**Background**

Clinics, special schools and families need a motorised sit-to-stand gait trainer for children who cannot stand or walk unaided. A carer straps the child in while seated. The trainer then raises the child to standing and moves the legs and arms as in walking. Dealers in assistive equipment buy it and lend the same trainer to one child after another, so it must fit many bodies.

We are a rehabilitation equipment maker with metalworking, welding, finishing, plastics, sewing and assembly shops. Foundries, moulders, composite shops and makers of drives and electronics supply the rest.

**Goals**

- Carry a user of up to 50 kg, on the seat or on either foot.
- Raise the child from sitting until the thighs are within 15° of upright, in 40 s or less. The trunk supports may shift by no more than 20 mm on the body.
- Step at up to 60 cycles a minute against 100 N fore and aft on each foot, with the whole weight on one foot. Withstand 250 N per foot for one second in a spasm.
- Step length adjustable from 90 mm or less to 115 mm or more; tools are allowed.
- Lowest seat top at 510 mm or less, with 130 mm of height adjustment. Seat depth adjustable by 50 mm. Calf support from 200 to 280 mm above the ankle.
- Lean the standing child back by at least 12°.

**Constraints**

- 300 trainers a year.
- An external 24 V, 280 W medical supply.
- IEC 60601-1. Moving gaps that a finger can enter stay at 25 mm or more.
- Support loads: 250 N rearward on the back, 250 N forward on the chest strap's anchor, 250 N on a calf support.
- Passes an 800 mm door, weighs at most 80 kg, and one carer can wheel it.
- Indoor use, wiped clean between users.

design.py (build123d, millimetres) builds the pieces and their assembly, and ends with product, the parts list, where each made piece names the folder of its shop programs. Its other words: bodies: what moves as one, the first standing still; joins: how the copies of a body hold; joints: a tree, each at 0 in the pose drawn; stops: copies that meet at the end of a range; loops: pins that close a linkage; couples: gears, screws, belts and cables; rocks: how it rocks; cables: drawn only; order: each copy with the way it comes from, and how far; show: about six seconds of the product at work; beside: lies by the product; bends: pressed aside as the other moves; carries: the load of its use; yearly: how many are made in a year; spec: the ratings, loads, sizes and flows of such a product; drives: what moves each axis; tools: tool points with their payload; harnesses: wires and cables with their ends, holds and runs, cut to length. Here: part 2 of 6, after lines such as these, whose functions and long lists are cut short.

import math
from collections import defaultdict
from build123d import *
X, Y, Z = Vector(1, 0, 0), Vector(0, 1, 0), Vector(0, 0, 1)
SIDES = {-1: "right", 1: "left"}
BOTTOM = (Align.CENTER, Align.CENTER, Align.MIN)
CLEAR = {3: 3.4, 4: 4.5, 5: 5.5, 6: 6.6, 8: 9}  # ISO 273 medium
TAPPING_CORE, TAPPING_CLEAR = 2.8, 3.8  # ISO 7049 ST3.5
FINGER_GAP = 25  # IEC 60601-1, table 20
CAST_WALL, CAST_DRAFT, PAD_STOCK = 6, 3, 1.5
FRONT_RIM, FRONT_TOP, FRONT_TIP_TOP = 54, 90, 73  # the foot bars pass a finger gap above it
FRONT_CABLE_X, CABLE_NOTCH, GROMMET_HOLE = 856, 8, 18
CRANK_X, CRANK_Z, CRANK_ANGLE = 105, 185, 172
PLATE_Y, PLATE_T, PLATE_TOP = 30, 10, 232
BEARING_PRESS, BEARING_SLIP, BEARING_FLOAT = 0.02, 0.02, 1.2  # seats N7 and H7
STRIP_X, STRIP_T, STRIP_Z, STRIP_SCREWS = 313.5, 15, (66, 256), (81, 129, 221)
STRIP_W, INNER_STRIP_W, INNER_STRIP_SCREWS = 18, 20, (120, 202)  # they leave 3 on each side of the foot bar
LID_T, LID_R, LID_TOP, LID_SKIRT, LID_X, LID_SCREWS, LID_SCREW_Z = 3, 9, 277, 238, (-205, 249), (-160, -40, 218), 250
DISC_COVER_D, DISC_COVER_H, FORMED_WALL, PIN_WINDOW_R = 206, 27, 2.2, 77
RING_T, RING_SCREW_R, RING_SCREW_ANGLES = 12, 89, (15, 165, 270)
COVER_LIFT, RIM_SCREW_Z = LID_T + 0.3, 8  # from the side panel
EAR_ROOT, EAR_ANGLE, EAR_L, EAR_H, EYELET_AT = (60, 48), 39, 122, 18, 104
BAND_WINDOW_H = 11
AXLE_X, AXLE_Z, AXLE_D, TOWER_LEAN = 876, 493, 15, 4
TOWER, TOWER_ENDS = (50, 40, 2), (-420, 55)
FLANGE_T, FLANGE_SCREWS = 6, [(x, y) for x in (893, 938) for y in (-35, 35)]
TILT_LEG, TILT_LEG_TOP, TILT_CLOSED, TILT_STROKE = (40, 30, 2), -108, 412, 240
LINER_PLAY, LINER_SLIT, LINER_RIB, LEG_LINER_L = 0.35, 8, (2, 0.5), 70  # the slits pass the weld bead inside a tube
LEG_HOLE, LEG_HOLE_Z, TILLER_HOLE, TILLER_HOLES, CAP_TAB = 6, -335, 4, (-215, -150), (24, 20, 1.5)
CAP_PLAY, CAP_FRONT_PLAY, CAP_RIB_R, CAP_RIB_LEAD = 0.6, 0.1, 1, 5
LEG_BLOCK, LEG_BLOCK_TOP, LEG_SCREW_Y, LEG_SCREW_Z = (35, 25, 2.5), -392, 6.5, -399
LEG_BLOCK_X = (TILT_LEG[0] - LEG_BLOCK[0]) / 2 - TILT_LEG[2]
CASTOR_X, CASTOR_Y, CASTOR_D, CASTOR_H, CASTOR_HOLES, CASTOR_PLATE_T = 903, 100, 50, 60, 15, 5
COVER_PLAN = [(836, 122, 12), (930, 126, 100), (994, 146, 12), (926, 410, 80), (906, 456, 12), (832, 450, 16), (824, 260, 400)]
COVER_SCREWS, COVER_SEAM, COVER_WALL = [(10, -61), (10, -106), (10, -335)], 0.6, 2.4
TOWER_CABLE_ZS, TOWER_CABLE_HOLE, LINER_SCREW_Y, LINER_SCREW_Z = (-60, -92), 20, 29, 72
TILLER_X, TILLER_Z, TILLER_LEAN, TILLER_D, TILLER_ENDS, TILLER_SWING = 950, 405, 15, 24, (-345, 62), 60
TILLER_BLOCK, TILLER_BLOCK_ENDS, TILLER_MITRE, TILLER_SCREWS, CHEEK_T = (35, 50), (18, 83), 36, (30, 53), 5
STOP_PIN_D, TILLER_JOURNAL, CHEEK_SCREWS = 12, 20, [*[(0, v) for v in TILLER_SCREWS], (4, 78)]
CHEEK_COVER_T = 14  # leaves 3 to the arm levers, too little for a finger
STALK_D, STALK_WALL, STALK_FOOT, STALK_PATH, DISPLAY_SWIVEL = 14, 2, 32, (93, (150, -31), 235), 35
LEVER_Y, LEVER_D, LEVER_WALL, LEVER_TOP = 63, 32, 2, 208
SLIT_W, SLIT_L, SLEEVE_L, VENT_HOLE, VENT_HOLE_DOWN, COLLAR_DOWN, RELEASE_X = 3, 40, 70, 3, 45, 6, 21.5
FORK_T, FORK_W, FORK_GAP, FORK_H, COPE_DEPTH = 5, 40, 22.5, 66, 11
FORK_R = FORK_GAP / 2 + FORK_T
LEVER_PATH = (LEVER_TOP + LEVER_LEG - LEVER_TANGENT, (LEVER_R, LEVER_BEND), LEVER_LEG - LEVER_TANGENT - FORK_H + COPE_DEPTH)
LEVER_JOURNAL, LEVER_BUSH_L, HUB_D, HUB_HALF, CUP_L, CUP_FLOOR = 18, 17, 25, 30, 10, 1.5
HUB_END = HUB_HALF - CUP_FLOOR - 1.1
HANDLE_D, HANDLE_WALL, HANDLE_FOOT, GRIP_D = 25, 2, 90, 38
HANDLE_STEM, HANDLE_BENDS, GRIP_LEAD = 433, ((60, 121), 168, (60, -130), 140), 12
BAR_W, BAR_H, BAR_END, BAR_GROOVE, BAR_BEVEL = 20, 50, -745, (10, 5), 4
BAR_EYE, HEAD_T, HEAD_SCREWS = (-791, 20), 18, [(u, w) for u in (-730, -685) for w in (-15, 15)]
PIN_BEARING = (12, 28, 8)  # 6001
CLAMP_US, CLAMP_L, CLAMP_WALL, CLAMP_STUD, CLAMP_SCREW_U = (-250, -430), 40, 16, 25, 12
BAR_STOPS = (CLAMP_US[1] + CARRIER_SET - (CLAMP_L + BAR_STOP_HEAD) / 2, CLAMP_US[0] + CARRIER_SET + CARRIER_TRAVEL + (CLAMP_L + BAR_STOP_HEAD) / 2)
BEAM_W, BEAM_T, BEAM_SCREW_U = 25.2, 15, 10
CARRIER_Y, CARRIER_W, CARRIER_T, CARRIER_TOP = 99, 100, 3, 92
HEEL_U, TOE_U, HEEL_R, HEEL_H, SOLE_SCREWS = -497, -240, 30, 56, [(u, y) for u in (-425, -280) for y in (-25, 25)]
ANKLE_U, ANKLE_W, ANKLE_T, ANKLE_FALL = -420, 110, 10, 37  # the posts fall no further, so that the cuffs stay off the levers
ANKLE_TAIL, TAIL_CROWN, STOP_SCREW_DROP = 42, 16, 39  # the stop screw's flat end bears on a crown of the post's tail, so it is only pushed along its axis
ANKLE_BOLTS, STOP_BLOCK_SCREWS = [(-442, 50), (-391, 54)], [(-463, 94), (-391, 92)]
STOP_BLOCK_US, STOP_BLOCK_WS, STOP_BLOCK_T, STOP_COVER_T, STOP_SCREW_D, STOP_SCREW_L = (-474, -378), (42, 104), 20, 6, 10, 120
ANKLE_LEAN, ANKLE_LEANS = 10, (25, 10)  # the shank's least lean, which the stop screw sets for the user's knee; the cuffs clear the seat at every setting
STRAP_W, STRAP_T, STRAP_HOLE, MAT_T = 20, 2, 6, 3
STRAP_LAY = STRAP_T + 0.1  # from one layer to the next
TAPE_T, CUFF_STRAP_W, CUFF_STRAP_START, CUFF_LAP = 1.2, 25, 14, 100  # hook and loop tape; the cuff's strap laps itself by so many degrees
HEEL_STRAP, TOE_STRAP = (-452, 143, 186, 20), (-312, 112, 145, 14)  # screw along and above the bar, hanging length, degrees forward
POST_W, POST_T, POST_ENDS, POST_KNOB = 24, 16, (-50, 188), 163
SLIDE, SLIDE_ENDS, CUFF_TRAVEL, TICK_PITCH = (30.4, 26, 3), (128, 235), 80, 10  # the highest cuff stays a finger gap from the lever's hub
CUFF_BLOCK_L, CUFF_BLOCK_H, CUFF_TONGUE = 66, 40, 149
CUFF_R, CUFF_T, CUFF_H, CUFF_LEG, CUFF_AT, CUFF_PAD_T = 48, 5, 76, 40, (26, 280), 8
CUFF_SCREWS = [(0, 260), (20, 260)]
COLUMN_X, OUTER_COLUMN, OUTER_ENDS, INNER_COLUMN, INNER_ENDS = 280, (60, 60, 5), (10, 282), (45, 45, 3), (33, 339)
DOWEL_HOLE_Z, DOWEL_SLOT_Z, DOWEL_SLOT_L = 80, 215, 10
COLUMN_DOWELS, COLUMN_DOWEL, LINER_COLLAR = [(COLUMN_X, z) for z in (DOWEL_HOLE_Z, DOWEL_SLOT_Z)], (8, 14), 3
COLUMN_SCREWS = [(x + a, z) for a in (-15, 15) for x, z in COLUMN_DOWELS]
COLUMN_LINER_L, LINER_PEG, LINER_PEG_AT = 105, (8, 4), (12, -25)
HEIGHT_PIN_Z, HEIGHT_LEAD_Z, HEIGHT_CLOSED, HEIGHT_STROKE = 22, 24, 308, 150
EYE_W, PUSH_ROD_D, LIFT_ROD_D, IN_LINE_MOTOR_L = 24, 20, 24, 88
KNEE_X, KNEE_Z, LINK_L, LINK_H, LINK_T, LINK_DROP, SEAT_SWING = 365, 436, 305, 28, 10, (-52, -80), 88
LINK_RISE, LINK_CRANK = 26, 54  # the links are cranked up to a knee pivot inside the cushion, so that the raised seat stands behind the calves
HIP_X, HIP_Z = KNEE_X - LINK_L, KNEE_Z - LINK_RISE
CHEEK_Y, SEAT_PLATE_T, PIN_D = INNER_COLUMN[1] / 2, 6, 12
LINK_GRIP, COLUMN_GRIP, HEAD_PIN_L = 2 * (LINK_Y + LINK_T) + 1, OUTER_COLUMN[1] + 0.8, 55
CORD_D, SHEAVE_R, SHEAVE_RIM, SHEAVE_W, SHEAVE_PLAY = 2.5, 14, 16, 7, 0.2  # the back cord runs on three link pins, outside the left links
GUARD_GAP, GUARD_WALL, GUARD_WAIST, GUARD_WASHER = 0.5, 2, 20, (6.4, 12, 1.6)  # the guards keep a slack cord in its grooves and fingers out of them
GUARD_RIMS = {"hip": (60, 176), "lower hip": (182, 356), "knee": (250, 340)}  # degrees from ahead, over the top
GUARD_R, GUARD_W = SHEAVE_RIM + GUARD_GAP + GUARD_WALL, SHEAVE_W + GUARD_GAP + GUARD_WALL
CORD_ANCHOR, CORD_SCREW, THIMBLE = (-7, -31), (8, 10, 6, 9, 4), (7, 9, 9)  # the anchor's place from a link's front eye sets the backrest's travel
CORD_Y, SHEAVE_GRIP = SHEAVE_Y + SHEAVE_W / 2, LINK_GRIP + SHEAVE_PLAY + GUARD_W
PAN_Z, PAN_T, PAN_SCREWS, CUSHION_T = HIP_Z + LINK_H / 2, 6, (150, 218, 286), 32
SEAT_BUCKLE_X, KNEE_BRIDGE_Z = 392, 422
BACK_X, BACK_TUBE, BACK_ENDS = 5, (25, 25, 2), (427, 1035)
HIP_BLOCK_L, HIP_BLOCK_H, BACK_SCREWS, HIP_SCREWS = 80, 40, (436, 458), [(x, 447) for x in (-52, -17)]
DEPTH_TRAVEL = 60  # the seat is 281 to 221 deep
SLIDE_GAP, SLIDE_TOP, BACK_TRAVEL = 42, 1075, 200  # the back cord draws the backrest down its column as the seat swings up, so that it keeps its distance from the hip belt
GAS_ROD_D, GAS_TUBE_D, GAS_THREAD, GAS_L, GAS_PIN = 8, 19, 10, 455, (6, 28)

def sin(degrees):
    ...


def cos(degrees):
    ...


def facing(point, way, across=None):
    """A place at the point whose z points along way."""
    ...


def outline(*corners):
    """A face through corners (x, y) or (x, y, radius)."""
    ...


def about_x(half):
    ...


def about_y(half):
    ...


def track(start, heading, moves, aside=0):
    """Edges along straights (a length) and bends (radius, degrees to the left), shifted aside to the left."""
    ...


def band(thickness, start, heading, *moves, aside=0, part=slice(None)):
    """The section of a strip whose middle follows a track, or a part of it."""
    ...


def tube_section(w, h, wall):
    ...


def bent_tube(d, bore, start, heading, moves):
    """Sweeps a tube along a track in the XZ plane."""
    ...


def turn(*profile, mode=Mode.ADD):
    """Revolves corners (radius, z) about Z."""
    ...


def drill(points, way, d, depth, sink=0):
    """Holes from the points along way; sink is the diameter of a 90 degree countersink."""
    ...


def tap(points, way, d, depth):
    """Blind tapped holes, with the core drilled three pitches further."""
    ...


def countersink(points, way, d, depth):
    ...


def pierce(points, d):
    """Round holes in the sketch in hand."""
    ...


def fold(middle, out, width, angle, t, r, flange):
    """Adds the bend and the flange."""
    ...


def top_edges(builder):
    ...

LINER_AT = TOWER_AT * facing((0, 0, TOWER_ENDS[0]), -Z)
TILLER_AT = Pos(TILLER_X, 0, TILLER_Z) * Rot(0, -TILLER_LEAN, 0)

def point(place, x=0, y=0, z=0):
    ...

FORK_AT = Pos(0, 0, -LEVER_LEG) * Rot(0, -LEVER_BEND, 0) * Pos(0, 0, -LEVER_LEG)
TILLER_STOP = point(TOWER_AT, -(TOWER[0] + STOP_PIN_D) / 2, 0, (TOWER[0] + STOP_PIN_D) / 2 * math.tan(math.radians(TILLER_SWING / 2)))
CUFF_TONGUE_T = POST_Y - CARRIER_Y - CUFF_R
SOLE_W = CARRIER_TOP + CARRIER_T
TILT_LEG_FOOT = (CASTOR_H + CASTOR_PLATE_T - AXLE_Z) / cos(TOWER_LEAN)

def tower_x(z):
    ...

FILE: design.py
def make_cover_back():
    """Shuts the disc cover where it stands above the lid."""
    with BuildPart() as back:
        with BuildSketch() as plan:
            Circle(DISC_COVER_D / 2 - FORMED_WALL - 0.2)
            with Locations((0, PIN_WINDOW_R + 1)):
                Rectangle(DISC_COVER_D, 50, align=(Align.CENTER, Align.MIN), mode=Mode.INTERSECT)
            fillet(plan.vertices(), 1.5)
        extrude(amount=LID_T)
    return back.part


def make_cover_ring():
    r = DISC_COVER_D / 2 - FORMED_WALL - 1.1
    with BuildPart() as ring:
        with BuildSketch():
            Circle(r)
            Circle(PIN_WINDOW_R + 1, mode=Mode.SUBTRACT)
            with Locations((0, LID_SKIRT - CRANK_Z + 48)):
                Rectangle(DISC_COVER_D, 100, mode=Mode.SUBTRACT)
            pierce([(RING_SCREW_R * cos(a), RING_SCREW_R * sin(a)) for a in RING_SCREW_ANGLES], CLEAR[4])
        extrude(amount=RING_T)
        for s in SIDES:
            tap([(s * r, 0, RIM_SCREW_Z)], X * -s, 3, 9)
    return ring.part


def make_slot_strip():
    with BuildPart() as strip:
        Box(STRIP_T, STRIP_W, STRIP_Z[1] - STRIP_Z[0], align=BOTTOM)
        drill([(0, -STRIP_W / 2, z - STRIP_Z[0]) for z in STRIP_SCREWS], Y, 4, STRIP_W)
    return strip.part


def make_inner_slot_strip():
    """Walls the housing's front between the column and the foot bar, so that no wrist passes. About its screws, with Y outward; turned over for the other side."""
    with BuildPart() as strip:
        with Locations((0, (INNER_STRIP_W - PLATE_T) / 2)):
            Box(STRIP_T, INNER_STRIP_W, STRIP_Z[1] - STRIP_Z[0])
        drill([(STRIP_T / 2, 0, z - sum(STRIP_Z) / 2) for z in INNER_STRIP_SCREWS], -X, CLEAR[4], STRIP_T)
    return strip.part


def ear_shape(inset):
    root, tip = 32 - inset, 20 - inset
    lean = math.degrees(math.asin((root - tip) / EAR_L))
    with BuildSketch() as shape:
        Circle(root)
        with Locations((EAR_L, 0)):
            Circle(tip)
        add(about_x([(EAR_L + tip * sin(lean), tip * cos(lean)), (root * sin(lean), root * cos(lean))]))
    return shape.sketch


def ear_form():
    with BuildPart() as form:
        extrude(ear_shape(0), EAR_H, taper=2)
        fillet(top_edges(form), 4)
    return form.part


def band_window():
    """The band's way to the other ear."""
    with BuildPart() as window:
        extrude(Plane.YZ.offset(-22) * about_y([(11, 0), (10, BAND_WINDOW_H, 2)]), -40)
    return window.part


def make_ear_cover():
    with BuildPart() as room:
        extrude(ear_shape(2.8), EAR_H - 3, taper=2)
        fillet(top_edges(room), 1.2)
    with BuildPart() as cover:
        add(ear_form())
        add(room.part, mode=Mode.SUBTRACT)
        with Locations((0, 0), (EAR_L, 0)):  # screw posts; the first carries the roller
            Cone(3.7, 3.85, EAR_H - 3, align=BOTTOM)
        drill([(0, 0, 0), (EAR_L, 0, 0)], Z, TAPPING_CORE, EAR_H - 3)
        drill([(EYELET_AT, 0, EAR_H)], -Z, 8.1, 3)
        add(band_window(), mode=Mode.SUBTRACT)
    return cover.part


def make_band_roller():
    with BuildPart() as roller:
        turn((4, 0), (10, 0), (10, 4.5), (7, 4.5), (7, 10), (10, 10), (10, 14.5), (4, 14.5))
    return roller.part


# ---------------------------------------------------------------- tower, tilt leg, tiller, display stalk

def make_tower():
    w, h, wall = TOWER
    with BuildPart() as tower:
        extrude(Plane.XY.offset(TOWER_ENDS[0]) * tube_section(*TOWER), TOWER_ENDS[1] - TOWER_ENDS[0])
        drill([(0, -h / 2, 0)], Y, AXLE_D, h)
        drill([(u, -h / 2, v) for u, v in COVER_SCREWS], Y, TAPPING_CORE, h)
        drill([(w / 2, 0, TOWER_ENDS[1] - 10)], -X, TAPPING_CLEAR, wall)
        drill([(-w / 2, 0, z) for z in TOWER_CABLE_ZS], X, TOWER_CABLE_HOLE, wall)
    return tower.part


def liner_screws():
    return [(tower_x(LINER_SCREW_Z), s * LINER_SCREW_Y) for s in SIDES]


def flange_plan():
    return about_x([(947, 44, 10), (868, 44, 10)])


def make_tower_flange():
    with BuildPart() as flange:
        with BuildSketch():
            add(flange_plan())
            with Locations((tower_x(FRONT_TOP - CAST_WALL - FLANGE_T / 2), 0)):
                RectangleRounded(TOWER[0] + 0.6, TOWER[1] + 0.4, 3.5, mode=Mode.SUBTRACT)
            pierce(FLANGE_SCREWS, 6)
            pierce(liner_screws(), 4)
        extrude(amount=FLANGE_T)
    return flange.part


def make_leg_liner():
    """Four fingers on a collar lie in the tower's corners, on ribs that shave to its bore. Two ears are screwed under the tower's flange."""
    (w, h, wall), (rib_w, rib_h) = TOWER, LINER_RIB
    with BuildPart() as guide:
        with BuildSketch():
            RectangleRounded(w - 2 * (wall + rib_h), h - 2 * (wall + rib_h), 2 * wall)
            with Locations(*[(0, s * h / 4) for s in SIDES]):
                Rectangle(w - 2 * wall, rib_w)
            with Locations(*[(s * w / 4, 0) for s in SIDES]):
                Rectangle(rib_w, h - 2 * wall)
            Rectangle(w, LINER_SLIT, mode=Mode.SUBTRACT)
            Rectangle(LINER_SLIT, h, mode=Mode.SUBTRACT)
        extrude(amount=-LEG_LINER_L)
        with BuildSketch(Plane.XY.offset(-LEG_LINER_L)):  # lead-in
            Rectangle(w - 2 * wall - 2, h - 2 * wall - 2)
        extrude(amount=LEG_LINER_L, taper=-20, mode=Mode.INTERSECT)
        with BuildSketch():
            RectangleRounded(w, h, 2 * wall)
        extrude(amount=LINER_COLLAR)
        with BuildSketch():
            RectangleRounded(TILT_LEG[0] + 2 * LINER_PLAY, TILT_LEG[1] + 2 * LINER_PLAY, 2 * TILT_LEG[2])
        extrude(amount=LEG_LINER_L, both=True, mode=Mode.SUBTRACT)
        chamfer(guide.faces().sort_by(Axis.Z)[-1].inner_wires()[0].edges(), 1)
        with BuildSketch():
            SlotCenterToCenter(2 * LINER_SCREW_Y, 14, rotation=90)
            Rectangle(TOWER[0], TOWER[1] - 2, mode=Mode.SUBTRACT)
        extrude(amount=3)
        with Locations(*[LINER_AT.inverse() * Pos(x, y, LINER_SCREW_Z) for x, y in liner_screws()]):
            Cylinder(6, FRONT_TOP - CAST_WALL - FLANGE_T - LINER_SCREW_Z, align=BOTTOM)
            Cylinder(4.5, 5, align=(Align.CENTER, Align.CENTER, Align.MAX), mode=Mode.SUBTRACT)
            Cylinder(CLEAR[4] / 2, 20, mode=Mode.SUBTRACT)
    return guide.part


def make_tower_cap():
    """Its tab lies on the tower's front, under the screw's head. Six crush ribs on the plug take up the scatter of the tube's bore."""
    (w, h, wall), (tab_w, tab_l, tab_t) = TOWER, CAP_TAB
    foot, rib_x, rib_y = STALK_FOOT - TOWER_ENDS[1] - 3, w / 2 - wall - CAP_RIB_R, h / 2 - wall - CAP_RIB_R
    ribs = [(a * w / 4, s * rib_y) for a in SIDES for s in SIDES] + [(-rib_x, s * h / 4) for s in SIDES]
    with BuildPart() as cap:
        extrude(about_x([(w / 2 + tab_t, h / 2, 2 * wall), (-w / 2, h / 2, 2 * wall)]), 3)
        fillet(top_edges(cap), 1.5)
        with BuildSketch():
            with Locations(((CAP_PLAY - CAP_FRONT_PLAY) / 2, 0)):
                RectangleRounded(w - 2 * wall - CAP_PLAY - CAP_FRONT_PLAY, h - 2 * (wall + CAP_PLAY), wall)
            with Locations(*[(0, s * (h / 2 - wall)) for s in SIDES]):  # grooves for the weld bead
                Rectangle(LINER_SLIT, 3, mode=Mode.SUBTRACT)
        extrude(amount=foot)
        chamfer(cap.edges().group_by(Axis.Z)[0], 1)
        with Locations(*[(x, y, foot + CAP_RIB_LEAD) for x, y in ribs]):  # crush ribs with their lead-ins
            Cylinder(CAP_RIB_R, -foot - CAP_RIB_LEAD, align=BOTTOM)
            Cone(CAP_RIB_R / 4, CAP_RIB_R, CAP_RIB_LEAD - 1, align=(Align.CENTER, Align.CENTER, Align.MAX))
        extrude(Plane.YZ.offset(w / 2) * about_y([(tab_w / 2, 0), (tab_w / 2, -tab_l, tab_w / 2 - 1)]), tab_t)
        drill([(0, 0, STALK_FOOT - TOWER_ENDS[1])], Z, STALK_D + 0.2, 30)
        drill([(0, 0, 0)], -Z, 10, 30)
        drill([(w / 2, 0, -10)], X, TAPPING_CLEAR, tab_t)
        drill([(w / 2, 0, -10)], -X, TAPPING_CORE, 15)
    return cap.part


def tower_cover_form(side, inset):
    """Drawn as seen from its own side, with the open rim on z = 0."""
    with BuildPart() as form:
        with BuildSketch():
            add(outline(*[(side * (AXLE_X - x), z - AXLE_Z, r) for x, z, r in COVER_PLAN]))
            if inset:
                offset(amount=-inset)
        extrude(amount=(TOWER[1] - COVER_SEAM) / 2 + COVER_WALL - inset, taper=4)
        fillet(top_edges(form), 8 - inset)
    return form.part


def tower_cover_notches(side):
    """Where the tower leaves the cover, above and below."""
    half = TOWER[0] / 2 + 0.5
    return [Rot(0, 0, -side * TOWER_LEAN) * about_y([(half, a, 3.5), (half, b)]) for a, b in ((-49, -25), (-358, -385))]


def cable_notch(side):
    return Pos(side * (AXLE_X - FRONT_CABLE_X), COVER_PLAN[0][1] - AXLE_Z) * about_x([(8, 12, 3.5), (-8, 12, 3.5)])


def tower_cover(side):
    with BuildPart() as cover:
        add(tower_cover_form(side, 0))
        add(tower_cover_form(side, COVER_WALL), mode=Mode.SUBTRACT)
        for notch in tower_cover_notches(side):
            extrude(notch, 30, mode=Mode.SUBTRACT)
        extrude(cable_notch(side), CABLE_NOTCH, mode=Mode.SUBTRACT)
        drill([point(Rot(0, 0, -side * TOWER_LEAN), -side * u, v) for u, v in COVER_SCREWS], Z, 4.2, 30)
    return cover.part


def make_right_tower_cover():
    return tower_cover(-1)


def make_left_tower_cover():
    return tower_cover(1)


def make_tilt_leg():
    foot = TILT_LEG_FOOT
    with BuildPart() as leg:
        extrude(Plane.XY.offset(foot - 5) * tube_section(*TILT_LEG), TILT_LEG_TOP - foot + 5)
        split(bisect_by=Plane((0, 0, foot), z_dir=(sin(TOWER_LEAN), 0, cos(TOWER_LEAN))))
        countersink([(TILT_LEG[0] / 2, s * LEG_SCREW_Y, LEG_SCREW_Z) for s in SIDES], -X, 3, TILT_LEG[2])
        drill([(TILT_LEG[0] / 2, 0, LEG_HOLE_Z)], -X, LEG_HOLE, TILT_LEG[2])
    return leg.part


def make_leg_block():
    """Stands on the castor plate inside the leg and takes the actuator's push. The leg's walls shut its pin in."""
    foot, front = TILT_LEG_FOOT, LEG_BLOCK_X + LEG_BLOCK[0] / 2
    with BuildPart() as block:
        with BuildSketch(Plane((LEG_BLOCK_X, 0, LEG_BLOCK_TOP))):
            RectangleRounded(*LEG_BLOCK)
        extrude(amount=foot - 5 - LEG_BLOCK_TOP)
        split(bisect_by=Plane((0, 0, foot), z_dir=(sin(TOWER_LEAN), 0, cos(TOWER_LEAN))))
        drill([(0, 0, LEG_BLOCK_TOP)], -Z, PUSH_ROD_D + 0.5, 50, sink=PUSH_ROD_D + 2)
        drill([(front, 0, -TILT_CLOSED)], -X, PIN_D, LEG_BLOCK[0])
        drill([(front, s * LEG_SCREW_Y, LEG_SCREW_Z) for s in SIDES], -X, 3, front)
    return block.part


def make_castor_plate():
    with BuildPart() as plate:
        with BuildSketch():
            add(about_x([(964, 0, 190), (911, 144, 6), (887, 144, 6), (872, 50, 60)]))
            pierce([(CASTOR_X + a * CASTOR_HOLES, s * CASTOR_Y) for a in SIDES for s in SIDES], CLEAR[5])
            pierce([(tower_x(CASTOR_H), 0), *liner_screws()], 9)  # drain of the leg, and ways for the driver
            pierce([(tower_x(CASTOR_H) + 32, s * 14) for s in SIDES], CLEAR[6])
        extrude(amount=CASTOR_PLATE_T)
    return plate.part


def tapped_rod(d, length, depth):
    """A plain rod about its middle, with M6 in both ends."""
    r, end = d / 2, length / 2
    with BuildPart() as rod:
        turn((0, -end), (r - 0.5, -end), (r, 0.5 - end), (r, end - 0.5), (r - 0.5, end), (0, end))
        if depth >= length:
            drill([(0, 0, end)], -Z, 6, length)
        else:
            for s in SIDES:
                tap([(0, 0, s * end)], Z * -s, 6, depth)
    return rod.part


def make_lever_axle():
    return tapped_rod(AXLE_D - 0.02, 2 * (LEVER_Y + HUB_HALF) - 1, 14)


def make_axle_spacer():
    cheek, end = (TILLER_BLOCK[1] - TOWER[1]) / 2, LEVER_Y - HUB_HALF - TOWER[1] / 2
    bore, r = AXLE_D / 2 + 0.05, TILLER_JOURNAL / 2 - 0.04
    with BuildPart() as spacer:
        turn((bore, 0), (13, 0), (13, cheek - 0.3), (r, cheek - 0.3), (r, end - 0.6), (r - 0.6, end), (bore, end))
    return spacer.part


def make_bearing_spacer():
    """Clamped on the axle between two cups; the lever's bushes run on it."""
    r, bore, end = LEVER_JOURNAL / 2 - 0.02, AXLE_D / 2 + 0.05, HUB_HALF - CUP_FLOOR
    with BuildPart() as spacer:
        turn((bore, -end), (r - 0.3, -end), (r, 0.3 - end), (r, end - 0.3), (r - 0.3, end), (bore, end))
    return spacer.part


def make_axle_cap():
    with BuildPart() as cap:
        turn((0, 0), (9.4, 0), (9.4, 0.8), (14.5, 0.8), (14.5, 5), (13, 6.5), (0, 6.5))
        countersink([(0, 0, 6.5)], -Z, 6, 6.5)
    return cap.part


def make_tiller_cheek():
    """About the lever axle. The pin behind the tower stops the tiller both hanging and raised."""
    with BuildPart() as cheek:
        with BuildSketch():
            add(outline((-50, 5, 12), (-38, 35, 14), (56, 50, 48), (92, -68, 14), (54, -80, 14), (40, -32, 30), (-12, -24, 20)))
            pierce([(0, 0)], TILLER_JOURNAL)
            pierce([(TILLER_STOP.X - AXLE_X, TILLER_STOP.Z - AXLE_Z)], STOP_PIN_D)
            pierce([(p.X - AXLE_X, p.Z - AXLE_Z) for p in (point(TILLER_AT, u, 0, v) for u, v in CHEEK_SCREWS)], CLEAR[6])
        extrude(amount=CHEEK_T)
    return cheek.part


def make_cheek_cover():
    """About the lever axle. It fills the gap between a cheek and the lever that sweeps over it, and ends short of the tiller's screws."""
    with BuildPart() as cover:
        with BuildSketch():
            add(outline((-30, -9, 4), (-30, 35, 6), (14, 42), (32, 41.5), (48, 35, 6), (48, -28, 6), (-10, -23, 6)))
            pierce([(0, 0)], 32)  # round the lever's bearing cup
        extrude(amount=CHEEK_COVER_T)
    return cover.part


def slit(middle, length):
    """A clamping slit along Z, seen along X."""
    with BuildSketch(Plane((0, 0, middle), x_dir=Z, z_dir=X)) as cut:
        SlotOverall(length, SLIT_W)
    return cut.sketch


def tiller_slit():
    return slit(TILLER_BLOCK_ENDS[0] + SLIT_L / 2 - 2, SLIT_L + 4)


def make_tiller_block():
    low, high = TILLER_BLOCK_ENDS
    with BuildPart() as block:
        with Locations((0, 0, low)):
            Box(*TILLER_BLOCK, 100, align=BOTTOM)
        split(bisect_by=Plane((0, 0, high), z_dir=(sin(TILLER_MITRE), 0, -cos(TILLER_MITRE))))
        drill([(0, 0, low)], Z, TILLER_D + 0.3, TILLER_ENDS[1] - low + 1)
        drill([(u, -TILLER_BLOCK[1] / 2, v) for u, v in CHEEK_SCREWS], Y, 6, TILLER_BLOCK[1])
        extrude(tiller_slit(), TILLER_BLOCK[0], mode=Mode.SUBTRACT)
    return block.part


def make_tiller_tube():
    with BuildPart() as tube:
        with BuildSketch(Plane.XY.offset(TILLER_ENDS[0])):
            Circle(TILLER_D / 2)
            Circle(TILLER_D / 2 - 2, mode=Mode.SUBTRACT)
        extrude(amount=TILLER_ENDS[1] - TILLER_ENDS[0])
        drill([(0, -TILLER_D / 2, v) for v in TILLER_SCREWS], Y, 6.2, TILLER_D)
        drill([(TILLER_D / 2, 0, v) for v in TILLER_HOLES], -X, TILLER_HOLE, TILLER_D / 2)
    return tube.part


def make_display_stalk():
    with BuildPart() as stalk:
        bent_tube(STALK_D, STALK_D - 2 * STALK_WALL, (0, STALK_FOOT), 90, STALK_PATH)
    return stalk.part


def make_display_bracket():
    """Sits on the end of the stalk, where a set screw keeps it as it was turned; the display lies on -X."""
    with BuildPart() as bracket:
        extrude(Plane.XY.offset(-20) * about_x([(13, 10, 8), (-5, 10, 4.5), (-5, 24, 2), (-10, 24)]), 20)
        drill([(0, 0, 0)], -Z, STALK_D + 0.2, 20)
        drill([(-10, s * 18, -10) for s in SIDES], X, CLEAR[3], 5)
        drill([(13, 0, -10)], -X, 5, 8)
    return bracket.part


# ---------------------------------------------------------------- arm levers

def lever_slit():
    return slit(LEVER_TOP - SLIT_L / 2 + 2, SLIT_L + 4)


def make_lever_tube():
    """Slit at the top, like a bicycle's seat tube: the collar closes it and the sleeve on the handle. Its foot is coped to the fork's crown."""
    with BuildPart() as tube:
        bent_tube(LEVER_D, LEVER_D - 2 * LEVER_WALL, (0, LEVER_TOP), -90, LEVER_PATH)
        drill([(0, -LEVER_D, 0)], Y, HUB_D + 0.2, 2 * LEVER_D)
        drill([(0, -LEVER_D, LEVER_TOP - VENT_HOLE_DOWN)], Y, VENT_HOLE, 2 * LEVER_D)
        extrude(lever_slit(), -LEVER_D, mode=Mode.SUBTRACT)
        with Locations(FORK_AT * facing((0, 0, FORK_H - FORK_R), X)):
            Cylinder(FORK_R, 2 * LEVER_D, mode=Mode.SUBTRACT)
    return tube.part


def make_lever_fork():
    """A U with its round crown on z = 0, where the coped tube is welded on all round."""
    r, leg = FORK_R - FORK_T / 2, FORK_H + FORK_W / 2 - FORK_R
    with BuildPart() as fork:
        extrude(Plane.YZ * band(FORK_T, (-r, FORK_R + leg), -90, leg, (r, 180), leg), FORK_W / 2, both=True)
        fillet(fork.edges().filter_by(Axis.Y).group_by(Axis.Z)[-1], FORK_W / 2 - 1)
        drill([(0, -FORK_R, FORK_H)], Y, CLEAR[6], 2 * FORK_R)
    return fork.part


def make_lever_hub():
    """Reamed for its two bushes after it is welded in."""
    with BuildPart() as hub:
        Cylinder(HUB_D / 2, 2 * HUB_END)
        Hole(LEVER_JOURNAL / 2 + 1)
    return hub.part


def make_bearing_cup():
    """Stands still on the axle as the thrust face of a bush. Its skirt covers the hub's end and leaves 4 for the weld."""
    bore, skirt = AXLE_D / 2 + 0.05, LEVER_JOURNAL / 2 + 4.4
    with BuildPart() as cup:
        turn((bore, 0), (14.6, 0), (15, -0.4), (15, -CUP_L), (skirt, -CUP_L), (skirt, -CUP_FLOOR), (bore, -CUP_FLOOR))
    return cup.part


def make_fork_pin():
    return tapped_rod(PIN_D - 0.04, FORK_GAP, FORK_GAP)


def sleeve_slit():
    return slit(-SLEEVE_L / 2, SLEEVE_L + 10)


def make_handle_sleeve():
    r, bore = LEVER_D / 2 - LEVER_WALL - 0.05, HANDLE_D / 2 + 0.05
    with BuildPart() as sleeve:
        turn((bore, -SLEEVE_L), (r - 0.4, -SLEEVE_L), (r, 1 - SLEEVE_L), (r, 0), (15.8, 0), (15.8, 1.5), (bore + 0.6, 1.5), (bore, 0.9))
        extrude(sleeve_slit(), -LEVER_D, mode=Mode.SUBTRACT)
    return sleeve.part


def make_handle():
    with BuildPart() as handle:
        bent_tube(HANDLE_D, HANDLE_D - 2 * HANDLE_WALL, (0, HANDLE_FOOT), 90, (HANDLE_STEM, *HANDLE_BENDS))
    return handle.part


# ---------------------------------------------------------------- foot bars and carriers

def bar_section():
    a, b, g, deep = BAR_W / 2, BAR_H / 2, BAR_GROOVE[0] / 2, BAR_GROOVE[1]
    half = [(a - BAR_BEVEL, -b), (a, BAR_BEVEL - b), (a, -g), (a - deep, -g), (a - deep, g), (a, g), (a, b - 1), (a - 1, b)]
    return half + [(-y, z) for y, z in half[::-1]]


def bar_side():
    return about_x([(BAR_H / 2 - 1, BAR_H / 2 + 1, BAR_H / 2), (BAR_END, BAR_H / 2 + 1)])


def make_foot_bar():
    with BuildPart() as bar:
        extrude(Plane.YZ.offset(BAR_END) * outline(*bar_section()), BAR_H / 2 - BAR_END)
        extrude(Plane.XZ * bar_side(), BAR_W, both=True, mode=Mode.INTERSECT)
        drill([(0, -BAR_W / 2, 0)], Y, PIN_D + 2, BAR_W)
        drill([(u, -BAR_W / 2, w) for u, w in HEAD_SCREWS], Y, 6, BAR_W)
        tap([(u, 0, BAR_H / 2) for u in BAR_STOPS], -Z, 5, 12)
    return bar.part

def bar_head(side):
    """About the crank pin, as seen from its own side."""
    spot = lambda u, w: (side * (BAR_EYE[0] - u), w - BAR_EYE[1])
    with BuildPart() as head:
        extrude(outline((side * 19, 19, 18), (side * 19, -16, 18), (*spot(-745, -25), 15), (*spot(-672, -25), 6), (*spot(-672, 25), 6), (*spot(-735, 25), 30), (-side * 12, 19, 18)), HEAD_T)
        drill([(0, 0, HEAD_T)], -Z, PIN_BEARING[1] - BEARING_PRESS, 2 * PIN_BEARING[2])
        drill([(0, 0, 0)], Z, 24, HEAD_T)
        screws = [(*spot(u, w), HEAD_T) for u, w in HEAD_SCREWS]
        drill(screws, -Z, CLEAR[6], HEAD_T)
        drill(screws, -Z, 11, 7)
    return head.part


def make_right_bar_head():
    return bar_head(-1)


def make_left_bar_head():
    return bar_head(1)


def clamp_screws():
    return [(a * CLAMP_SCREW_U, s * (BAR_W + CLAMP_WALL) / 2) for a in SIDES for s in SIDES]


def clamp_knobs():
    """Where a clamp's knobs bear on the bar, and the way they stand: one in its groove, one on its bevel."""
    return [(Vector(0, BAR_W / 2 - BAR_GROOVE[1], 0), Y), (Vector(0, BAR_W - BAR_BEVEL, BAR_BEVEL - BAR_H) / 2, (Y - Z).normalized())]


def clamp_section():
    inner, outer, floor, boss = BAR_W / 2 + 0.2, BAR_W / 2 + CLAMP_WALL, CLAMP_WALL / 2, 5.5
    half = [(outer - floor, -BEAM_W - floor), (outer, -BEAM_W), (outer, BEAM_W), (inner + 0.6, BEAM_W), (inner, BEAM_W - 0.6), (inner, BAR_BEVEL - BEAM_W), (inner - BAR_BEVEL, -BEAM_W)]
    y, z = half[0]
    return [(y - 2 * boss, z), (y - boss, z - boss), *half[1:], *[(-y, z) for y, z in half[::-1]]]


def make_bar_clamp():
    """A stirrup under the bar; its two knobs, splayed for the fingers, press the bar into the far upper corner."""
    with BuildPart() as clamp:
        extrude(Plane.YZ * outline(*clamp_section()), CLAMP_L / 2, both=True)
        for tip, way in clamp_knobs():
            drill([tip - way * 2], way, 8, CLAMP_STUD)
        tap([(u, y, BEAM_W) for u, y in clamp_screws()], -Z, 5, 12)
    return clamp.part


def make_cross_beam():
    """About the middle of the footplate; the bar lies toward -Y."""
    half = CARRIER_W / 2 - CARRIER_T
    with BuildPart() as beam:
        with Locations((0, -7.5, 0)):
            Box(CLAMP_L, 2 * half + 15, BEAM_T, align=BOTTOM)
        with Locations((0, -half - 10, BEAM_T - 10)):  # a step takes the carrier's inner wall
            Box(CLAMP_L, 20, 10, align=BOTTOM, mode=Mode.SUBTRACT)
        for u, y in clamp_screws():
            countersink([(u, y + LEVER_Y - CARRIER_Y, BEAM_T if y > 0 else BEAM_T - 10)], -Z, 5, BEAM_T)
        for s in SIDES:
            tap([(a * BEAM_SCREW_U, s * half, BEAM_T - 5) for a in SIDES], Y * -s, 5, 12)
    return beam.part


def make_foot_carrier():
    """An arch with windowed walls; z = 0 is the underside of its top."""
    t, rear, front = CARRIER_T, CLAMP_US[1] - CLAMP_L / 2, -258
    middle, half, shoulder = (rear + front) / 2, CARRIER_W / 2 - 2 * CARRIER_T, CARRIER_TOP - 2 * CARRIER_T
    with BuildPart() as carrier:
        with BuildSketch():
            add(about_x([(front, half), (rear, half)]))
            pierce(SOLE_SCREWS, CLEAR[4])
        extrude(amount=t)
        for s in SIDES:
            flat = lambda *corners: [(s * (c[0] - middle), shoulder - c[1], *c[2:]) for c in corners]
            with BuildSketch(mode=Mode.PRIVATE) as wall:
                add(outline(*flat((rear, shoulder), (front, shoulder), (-226, BEAM_W + 5.3, 4), (rear, BEAM_W + 5.3, 4))))
                add(outline(*flat((-296, 76, 4), (-264, 76, 4), (-247, 46, 4), (-296, 46, 4))), mode=Mode.SUBTRACT)
                add(outline(*flat((-365, 76, 4), (-308, 76, 4), (-308, 46, 4), (-365, 46, 4))), mode=Mode.SUBTRACT)
                pierce(flat(*[(u + a * BEAM_SCREW_U, BEAM_W + BEAM_T - 5) for u in CLAMP_US for a in SIDES], *ANKLE_BOLTS), CLEAR[5])
            fold((middle, s * half, 0), Y * s, front - rear, -90, t, t, wall.sketch)
    return carrier.part


def make_footplate():
    with BuildPart() as plate:
        extrude(about_x([(TOE_U, CARRIER_W / 2, 38), (HEEL_U, CARRIER_W / 2, HEEL_R)]), CARRIER_T)
        countersink([(u, y, CARRIER_T) for u, y in SOLE_SCREWS], -Z, 4, CARRIER_T)
    return plate.part


def make_heel_cup():
    """Its back lies on z = 0, with y up from the footplate."""
    half, length = CARRIER_W / 2 - HEEL_R, -292 - HEEL_U - HEEL_R
    with BuildPart() as cup:
        extrude(about_y([(half, 0), (half, HEEL_H)]), CARRIER_T)
        for s in SIDES:
            flat = lambda *corners: [(s * (HEEL_H / 2 - c[1]), c[0], *c[2:]) for c in corners]
            with BuildSketch(mode=Mode.PRIVATE) as wall:
                add(outline(*flat((0, 0), (length, 0), (length, 25, 10), (85, 28, 40), (50, HEEL_H, 25), (0, HEEL_H))))
                with Locations(*flat((40, 36), (125, 16))):  # the straps close through these slots
                    SlotOverall(STRAP_W + 6, 5, rotation=90, mode=Mode.SUBTRACT)
            fold((s * half, HEEL_H / 2, 0), X * s, HEEL_H, 90, CARRIER_T, HEEL_R - CARRIER_T, wall.sketch)
            countersink([(s * (CARRIER_W / 2 - CARRIER_T), w - SOLE_W, u - HEEL_U) for u, w, *_ in (HEEL_STRAP, TOE_STRAP)], X * s, 4, CARRIER_T)
    return cup.part


def make_sole_mat():
    with BuildPart() as mat:
        extrude(about_x([(TOE_U - 4, CARRIER_W / 2 - 6, 34), (HEEL_U + 8, CARRIER_W / 2 - 6, 36)]), MAT_T)
    return mat.part


def strap_track(hang):
    """Hanging open from its bolt: x points away from the heel cup, y up. The end is folded back and bar-tacked, and the eyelet goes through both layers."""
    r = 1.5 * STRAP_T
    neck = math.degrees(math.acos(STRAP_LAY / (2 * r)))
    return (STRAP_T / 2 + STRAP_LAY, 8), -90, 14, (r, neck), (r, -180 - neck), 14 + 2 * r * sin(neck), (21, -180), hang, (60, 75), 55


def foot_strap(hang):
    with BuildPart() as strap:
        extrude(band(STRAP_T, *strap_track(hang)), STRAP_W / 2, both=True)
        drill([(0, 0, 0)], X, STRAP_HOLE, STRAP_T + STRAP_LAY)
    return strap.part


def make_foot_tape(hang, hook=False):
    """Sewn on the strap, which goes over the foot and through the far slot; then the hook tape on its tip closes on the loop tape."""
    with BuildPart() as tape:
        extrude(band(TAPE_T, *strap_track(hang), aside=-(STRAP_T + TAPE_T) / 2, part=slice(-1, None) if hook else slice(-4, -1)), STRAP_W / 2, both=True)
    return tape.part


def make_heel_strap():
    return foot_strap(HEEL_STRAP[2])


def make_toe_strap():
    return foot_strap(TOE_STRAP[2])


def make_ankle_plate():
    (rear, front), (low, top) = STOP_BLOCK_US, STOP_BLOCK_WS
    with BuildPart() as plate:
        with BuildSketch():
            add(outline((rear, low, 6), (-456, 27, 6), (-398, 27, 10), (front, low, 6), (front, top, 6), (-404, 124, 12), (-440, 124, 12), (rear, top, 6)))
            pierce([(ANKLE_U, ANKLE_W)], 10)
            pierce([(CLAMP_US[1] + a * BEAM_SCREW_U, BEAM_W + BEAM_T - 5) for a in SIDES] + ANKLE_BOLTS, CLEAR[5])
            pierce(STOP_BLOCK_SCREWS, 5)
        extrude(amount=ANKLE_T)
    return plate.part


def stop_block_shape():
    (rear, front), (low, top) = STOP_BLOCK_US, STOP_BLOCK_WS
    return outline((rear, top, 5), (rear, low, 5), (front, low, 5), (front, top, 5))


def stop_block_mouth():
    lean, floor, top = ANKLE_LEANS[1], POST_ENDS[0] - 4.5, 6
    wall = lambda w: (w * math.tan(math.radians(lean)) + POST_W / 2 / cos(lean) + 0.3, w)
    flank = lambda w: (w * math.tan(math.radians(ANKLE_FALL)) - POST_W / 2 / cos(ANKLE_FALL), w)
    return Pos(ANKLE_U, ANKLE_W) * outline(wall(top), (*wall(floor), 4.5), (-14, floor, 40), (-33, floor + 7, 30), (*flank(floor + 17), 4.5), flank(top))


def make_stop_block():
    """The post's tail swings in its mouth. It lies flat on the rear wall when the post has fallen forward, and the front wall keeps the post at its least lean, however far the stop screw is backed out."""
    with BuildPart() as block:
        with BuildSketch():
            add(stop_block_shape())
            add(stop_block_mouth(), mode=Mode.SUBTRACT)
            pierce(ANKLE_BOLTS + STOP_BLOCK_SCREWS, CLEAR[5])
        extrude(amount=STOP_BLOCK_T)
        drill([(STOP_BLOCK_US[1], ANKLE_W - STOP_SCREW_DROP, STOP_BLOCK_T / 2)], -X, STOP_SCREW_D, STOP_BLOCK_US[1] - ANKLE_U)
    return block.part


def make_stop_cover():
    """Keeps fingers from the post's tail, and holds the head of the ankle's shoulder screw."""
    (rear, front), (low, top) = STOP_BLOCK_US, STOP_BLOCK_WS
    with BuildPart() as cover:
        with BuildSketch():
            add(outline((rear, low, 5), (front, low, 5), (front, top, 5), (-404, 124, 12), (-440, 124, 12), (rear, top, 5)))
            pierce([(ANKLE_U, ANKLE_W)], PIN_D + 6.05)
            pierce(ANKLE_BOLTS + STOP_BLOCK_SCREWS, CLEAR[5])
        extrude(amount=STOP_COVER_T)
    return cover.part


def post_scallop():
    """Cut from the front of the tail, it leaves the crown that meets the stop screw."""
    run = track((POST_W / 2, -ANKLE_TAIL), 90, ((TAIL_CROWN, 30), 5, (8, -60), 14))
    beyond = Wire.make_polygon([run[-1] @ 1, (POST_W, (run[-1] @ 1).Y), (POST_W, -ANKLE_TAIL - 5), (POST_W / 2, -ANKLE_TAIL - 5), run[0] @ 0], close=False)
    return Plane.XZ * Face(Wire([*run, *beyond.edges()]))


def post_slot():
    with BuildSketch(Plane.XZ) as slot:
        with Locations((0, POST_KNOB - CUFF_TRAVEL / 2)):
            SlotOverall(CUFF_TRAVEL + 8, 8.5, rotation=90)
    return slot.sketch


def post_ticks():
    """The scale of the cuff's height, read at the slide's lower edge: (height, length)."""
    return [(SLIDE_ENDS[0] - CUFF_TRAVEL + up, 5 if up % (5 * TICK_PITCH) else 10) for up in range(0, CUFF_TRAVEL + 1, TICK_PITCH)]


def make_calf_post():
    with BuildPart() as post:
        with Locations((0, 0, POST_ENDS[0])):
            Box(POST_W, POST_T, POST_ENDS[1] - POST_ENDS[0], align=BOTTOM)
        drill([(0, -POST_T / 2, 0)], Y, PIN_D + 2, POST_T)
        extrude(post_slot(), POST_T, both=True, mode=Mode.SUBTRACT)
        extrude(post_scallop(), POST_T, both=True, mode=Mode.SUBTRACT)
        with BuildSketch(Plane.YZ.offset(POST_W / 2)):
            for z, length in post_ticks():
                with Locations((0, z)):
                    SlotCenterToCenter(length, 1)
        extrude(amount=-0.3, mode=Mode.SUBTRACT)
    return post.part


def slide_section():
    w, h, wall = SLIDE
    half = [(w / 2, 0), (w / 2, h), (w / 2 - wall, h), (w / 2 - wall, wall)]
    return half + [(-x, y) for x, y in half[::-1]]


def make_calf_slide():
    """A channel with its back on y = 0. It keeps the post and the cuff block's tongue in line, and the knob squeezes all three."""
    with BuildPart() as slide:
        extrude(Plane.XY.offset(SLIDE_ENDS[0]) * outline(*slide_section()), SLIDE_ENDS[1] - SLIDE_ENDS[0])
        drill([(0, 0, POST_KNOB)], Y, 8.2, SLIDE[2])
    return slide.part


def cuff_block_shape():
    low, top = SLIDE_ENDS[1] + 6, SLIDE_ENDS[1] + CUFF_BLOCK_H
    return about_y([(POST_W / 2, CUFF_TONGUE, 2), (POST_W / 2, low, 5.5), (CUFF_BLOCK_L / 2, low, 9), (CUFF_BLOCK_L / 2, top, 9)])


def post_way():
    return about_y([(POST_W / 2 + 2, CUFF_TONGUE - 10), (POST_W / 2 + 2, SLIDE_ENDS[1] + CUFF_BLOCK_H + 10)])


def make_cuff_block():
    """Drawn in side view from the ankle, with Z outward. Its tongue lies on the post's inner face, and the post passes through its head."""
    with BuildPart() as block:
        extrude(cuff_block_shape(), CUFF_TONGUE_T + POST_T)
        extrude(Plane.XY.offset(CUFF_TONGUE_T) * post_way(), POST_T, mode=Mode.SUBTRACT)
        drill(sorted({(s * n, a, 0) for n, a in CUFF_SCREWS for s in SIDES}), Z, 5, CUFF_TONGUE_T + POST_T)  # for either side
        drill([(0, POST_KNOB, 0)], Z, 8, CUFF_TONGUE_T)
    return block.part


def cuff_band(radius, t, leg):
    """A U that is open to the rear; radius is that of its middle."""
    return band(t, (-leg, -radius), 0, leg, (radius, 180), leg)


def make_cuff_shell():
    with BuildPart() as shell:
        extrude(cuff_band(CUFF_R - CUFF_T / 2, CUFF_T, CUFF_LEG), CUFF_H / 2, both=True)
        fillet(shell.edges().filter_by(Axis.Y).group_by(Axis.X)[0], 16)
        for s in SIDES:
            countersink([(n - CUFF_AT[0], s * (CUFF_R - CUFF_T), a - CUFF_AT[1]) for n, a in CUFF_SCREWS], Y * s, 5, CUFF_T)
        with BuildSketch(Plane.XZ):
            with Locations((10 - CUFF_LEG, 8)):  # strap slot
                SlotOverall(CUFF_STRAP_W + 2, 5, rotation=90)
            with Locations((13 - CUFF_LEG, 29)):  # the band's hook goes here
                Circle(3)
        extrude(amount=CUFF_R, both=True, mode=Mode.SUBTRACT)
    return shell.part


def make_cuff_pad():
    with BuildPart() as pad:
        extrude(cuff_band(CUFF_R - CUFF_T - CUFF_PAD_T / 2, CUFF_PAD_T, CUFF_LEG - 16), CUFF_H / 2 + 5, both=True)
    return pad.part


def make_cuff_strap():
    """Goes right round the cuff and closes on its own start, over 110 of hook and loop."""
    r, lay, lead = CUFF_R + STRAP_T / 2, STRAP_T + 2 * TAPE_T, CUFF_LEG - CUFF_STRAP_START
    with BuildPart() as strap:
        extrude(band(STRAP_T, (-lead, -r), 0, lead, (r, 180), CUFF_LEG, (4, 90), 2 * r - 8 + lay, (4, 90), CUFF_LEG, (r + lay, CUFF_LAP)), CUFF_STRAP_W / 2, both=True)
    return strap.part


def make_cuff_tape(hook=False):
    """The loop tape is sewn on the strap's start, the hook tape under its end."""
    r, lead = CUFF_R + STRAP_T + TAPE_T * (0.5 + hook), CUFF_LEG - CUFF_STRAP_START
    with BuildPart() as tape:
        extrude(band(TAPE_T, (-lead, -r), 0, lead, (r, CUFF_LAP)), CUFF_STRAP_W / 2, both=True)
    return tape.part


# ---------------------------------------------------------------- seat

def dowel_slot():
    """The lower dowel places a drive plate; the upper one only keeps it from turning, so their distance may scatter."""
    with BuildSketch(Plane.XZ) as slot:
        with Locations((0, DOWEL_SLOT_Z)):
            SlotOverall(DOWEL_SLOT_L, COLUMN_DOWEL[0], rotation=90)
    return slot.sketch


def make_outer_column():
    w, h, wall = OUTER_COLUMN
    with BuildPart() as column:
        extrude(Plane.XY.offset(OUTER_ENDS[0]) * tube_section(*OUTER_COLUMN), OUTER_ENDS[1] - OUTER_ENDS[0])
        drill([(0, -h / 2, HEIGHT_PIN_Z)], Y, PIN_D, h)
        drill([(x - COLUMN_X, -h / 2, z) for x, z in COLUMN_SCREWS], Y, 5, h)
        drill([(0, -h / 2, DOWEL_HOLE_Z)], Y, COLUMN_DOWEL[0], h)
        extrude(dowel_slot(), h, both=True, mode=Mode.SUBTRACT)
        drill([(-w / 2, 0, HEIGHT_LEAD_Z)], X, GROMMET_HOLE, wall)  # the actuator's lead
        for quarter in range(0, 360, 90):  # the liners' pegs
            drill([Vector(w / 2, LINER_PEG_AT[0], OUTER_ENDS[1] + LINER_PEG_AT[1]).rotate(Axis.Z, quarter)], -X.rotate(Axis.Z, quarter), LINER_PEG[0] + 0.5, wall)
    return column.part


def make_column_liner():
    """One of four glides. Each lies in a corner of the outer column whatever the size of its bore, and the inner column keeps its peg in the wall."""
    (w, _, wall), gap, inside = OUTER_COLUMN, LINER_SLIT / 2, INNER_COLUMN[0] / 2 + LINER_PLAY
    bore, tip, tip_z = w / 2 - wall, COLUMN_SCREWS[-1][0] - COLUMN_X, COLUMN_SCREWS[-1][1] - OUTER_ENDS[1]
    angle = lambda outside, r: outline((inside, gap), (outside, gap), (outside, outside, r), (gap, outside), (gap, inside), (inside, inside, 2 * INNER_COLUMN[2] - 1))
    with BuildPart() as guide:
        extrude(angle(bore, wall + 2), -COLUMN_LINER_L)
        extrude(angle(w / 2, 2 * wall), LINER_COLLAR)
        chamfer([e for e in top_edges(guide) if max(e.center().X, e.center().Y) < inside + 0.1], 1)
        with Locations(facing((bore, *LINER_PEG_AT), X)):
            Cylinder(LINER_PEG[0] / 2, LINER_PEG[1], align=BOTTOM)
        chamfer(guide.faces().sort_by(Axis.X)[-1].edges(), 0.6)
        drill([(bore, tip, tip_z)], -X, 7, wall)  # room for the tips of the column's screws
        drill([(tip, bore, tip_z)], -Y, 7, wall)
    return guide.part


def make_inner_column():
    with BuildPart() as column:
        extrude(Plane.XY.offset(INNER_ENDS[0]) * tube_section(*INNER_COLUMN), INNER_ENDS[1] - INNER_ENDS[0])
        drill([(0, -CHEEK_Y, HEIGHT_PIN_Z + HEIGHT_CLOSED)], Y, 13, 2 * CHEEK_Y)
    return column.part


def make_knee_plate():
    """About the knee pivot. Its front is raked back from the seat's edge. With the seat right down, its lower edge stays a finger gap above the column's collar."""
    x, low = COLUMN_X - KNEE_X, OUTER_ENDS[1] + LINER_COLLAR + FINGER_GAP - KNEE_Z
    with BuildPart() as plate:
        with BuildSketch():
            add(outline((x - 16, low, 3), (x + 40, low, 20), (13, -3, 12), (13, 13, 12.5), (-7, 13, 12), (x - 16, low + 32, 8)))
            pierce([(0, 0), LINK_DROP, (x, HEIGHT_PIN_Z + HEIGHT_CLOSED - KNEE_Z)], PIN_D)
        extrude(amount=SEAT_PLATE_T)
    return plate.part


def make_knee_bridge():
    """Welded between the knee plates, under the pin; its tongue carries the seat buckle."""
    with BuildPart() as bridge:
        with BuildSketch():
            add(about_x([(SEAT_BUCKLE_X + 10, 13, 4), (KNEE_X + 9, CHEEK_Y, 4), (KNEE_X - 22, CHEEK_Y)]))
            pierce([(SEAT_BUCKLE_X, 0)], 4)
        extrude(amount=SEAT_PLATE_T)
    return bridge.part


def link_eyes():
    return [(0, 0), (LINK_L, LINK_RISE)]


def make_seat_link():
    """About its rear eye; the upper pair carries the seat pan. On the left, the heel under the front eye holds the back cord above and its guard below."""
    elbow, r = LINK_L - LINK_CRANK, LINK_H / 2
    with BuildPart() as link:
        with BuildSketch():
            for x, z in link_eyes():
                SlotCenterPoint(((x + elbow) / 2, z / 2), (x, z), LINK_H)
            add(outline((elbow, 0), (elbow, -r), (LINK_L + r, -r, r), (LINK_L + r, LINK_RISE), (LINK_L, LINK_RISE)))  # the heel
            pierce(link_eyes(), PIN_D + 2)
            pierce([(LINK_L + CORD_ANCHOR[0], LINK_RISE + CORD_ANCHOR[1])], CORD_SCREW[2])
        extrude(amount=LINK_T)
        tap([(x - HIP_X, LINK_H / 2, LINK_T / 2) for x in PAN_SCREWS], -Y, 5, 9)
    return link.part


def clip_pin(grip):
    """A pin about its middle, with a DIN 6799 groove outside each end of its grip."""
    r, g = PIN_D / 2 - 0.02, grip / 2
    half = [(r, g), (4.5, g), (4.5, g + 1.15), (r, g + 1.15), (r, g + 3), (r - 0.6, g + 3.6), (0, g + 3.6)]
    with BuildPart() as pin:
        turn(*half, *[(a, -z) for a, z in half[::-1]])
    return pin.part


def make_link_pin():
    return clip_pin(LINK_GRIP)


def make_sheave_pin():
    return clip_pin(SHEAVE_GRIP)


def cord_wheel(bore, pitch, rim, width):
    """The cord's middle runs on the pitch radius."""
    root, half = pitch - CORD_D / 2, CORD_D / 2 + 0.25
    side = [(bore / 2, width / 2 - 0.5), (bore / 2 + 0.5, width / 2), (rim - 0.5, width / 2), (rim, width / 2 - 0.5), (rim, half), (root, half)]
    with BuildPart() as wheel:
        turn(*[(r, width / 2 - z) for r, z in side], *[(r, width / 2 + z) for r, z in side[::-1]])
    return wheel.part


def make_cord_sheave():
    return cord_wheel(PIN_D + 0.1, SHEAVE_R, SHEAVE_RIM, SHEAVE_W)


def cord_guard(far, far_hole, rims):
    """About a sheave's pin, in side view, with its cheek on z = 0. A second pin or screw at far keeps it from turning. rims: {centre: (from, to)}."""
    boss = GUARD_W + SHEAVE_PLAY
    with BuildPart() as guard:
        with BuildSketch():
            SlotCenterPoint((far[0] / 2, far[1] / 2), far, GUARD_WAIST)
            with Locations(*rims):
                Circle(GUARD_R)
        extrude(amount=GUARD_WALL)
        for centre, (start, end) in rims.items():
            r = GUARD_R - GUARD_WALL / 2
            extrude(Pos(*centre) * band(GUARD_WALL, (r * cos(start), r * sin(start)), start + 90, (r, end - start)), GUARD_W)
        if far not in rims:
            with Locations(far):
                Cylinder(far_hole / 2 + 3, boss, align=BOTTOM)
        for centre, d in (((0, 0), PIN_D + 0.4), (far, far_hole)):
            drill([(*centre, GUARD_WALL if centre in rims else boss)], -Z, d, boss, d + 1)
    return guard.part


def make_hip_cord_guard():
    return cord_guard(LINK_DROP, PIN_D + 0.8, {(0, 0): GUARD_RIMS["hip"], LINK_DROP: GUARD_RIMS["lower hip"]})


def make_knee_cord_guard():
    return cord_guard(CORD_ANCHOR, CLEAR[CORD_SCREW[2]], {(0, 0): GUARD_RIMS["knee"]})


def make_column_pin():
    return clip_pin(COLUMN_GRIP)


def pin_sleeve(eye, room):
    """One of two that keep an actuator's eye in the middle of its pin."""
    with BuildPart() as spacer:
        Cylinder(9, (room - eye) / 2 - 0.2, align=BOTTOM)
        Hole(PIN_D / 2 + 0.1)
    return spacer.part


def make_eye_spacer():
    return pin_sleeve(EYE_W, 2 * CHEEK_Y)


def make_column_spacer():
    return pin_sleeve(EYE_W, OUTER_COLUMN[1] - 2 * OUTER_COLUMN[2])


def make_rod_spacer():
    return pin_sleeve(PUSH_ROD_D, INNER_COLUMN[1] - 2 * INNER_COLUMN[2])


def make_hip_plate():
    """About the hip pivot. The hip block is clamped along its slot, which sets the seat's depth."""
    (rear, level), (front, _) = ((x - HIP_X, z - HIP_Z) for x, z in HIP_SCREWS)
    front, (x, z) = front + DEPTH_TRAVEL, LINK_DROP
    with BuildPart() as plate:
        with BuildSketch():
            add(outline((rear - 13, level + 18, 6), (rear - 13, level - 16, 10), (x - 16, -20, 30), (x - 13, z - 13, 12), (x + 8, z - 13, 12), (13, -5, 12), (13, 13, 12),
                        (front + 13, 13, 4), (front + 13, level + 18, 6)))
            pierce([(0, 0), LINK_DROP], PIN_D)
            with Locations(((rear + front) / 2, level)):
                SlotOverall(front - rear + 8, 8.4, mode=Mode.SUBTRACT)
        extrude(amount=SEAT_PLATE_T)
    return plate.part


def make_hip_block():
    """About the foot of the back column, which lies in its groove. The gas spring stands on it."""
    half, rear = BACK_TUBE[0] / 2, BACK_TUBE[0] / 2 - HIP_BLOCK_L
    with BuildPart() as block:
        extrude(about_x([(rear, CHEEK_Y), (half, CHEEK_Y), (half, half + 0.15), (-half, half + 0.15)]), HIP_BLOCK_H)
        tap([(-half, 0, z - BACK_ENDS[0]) for z in BACK_SCREWS], -X, 8, 17)
        tap([(-SLIDE_GAP, 0, HIP_BLOCK_H)], -Z, 8, GAS_THREAD + 2)
        drill([(x - BACK_X, -CHEEK_Y, z - BACK_ENDS[0]) for x, z in HIP_SCREWS], Y, 8, 2 * CHEEK_Y)
    return block.part
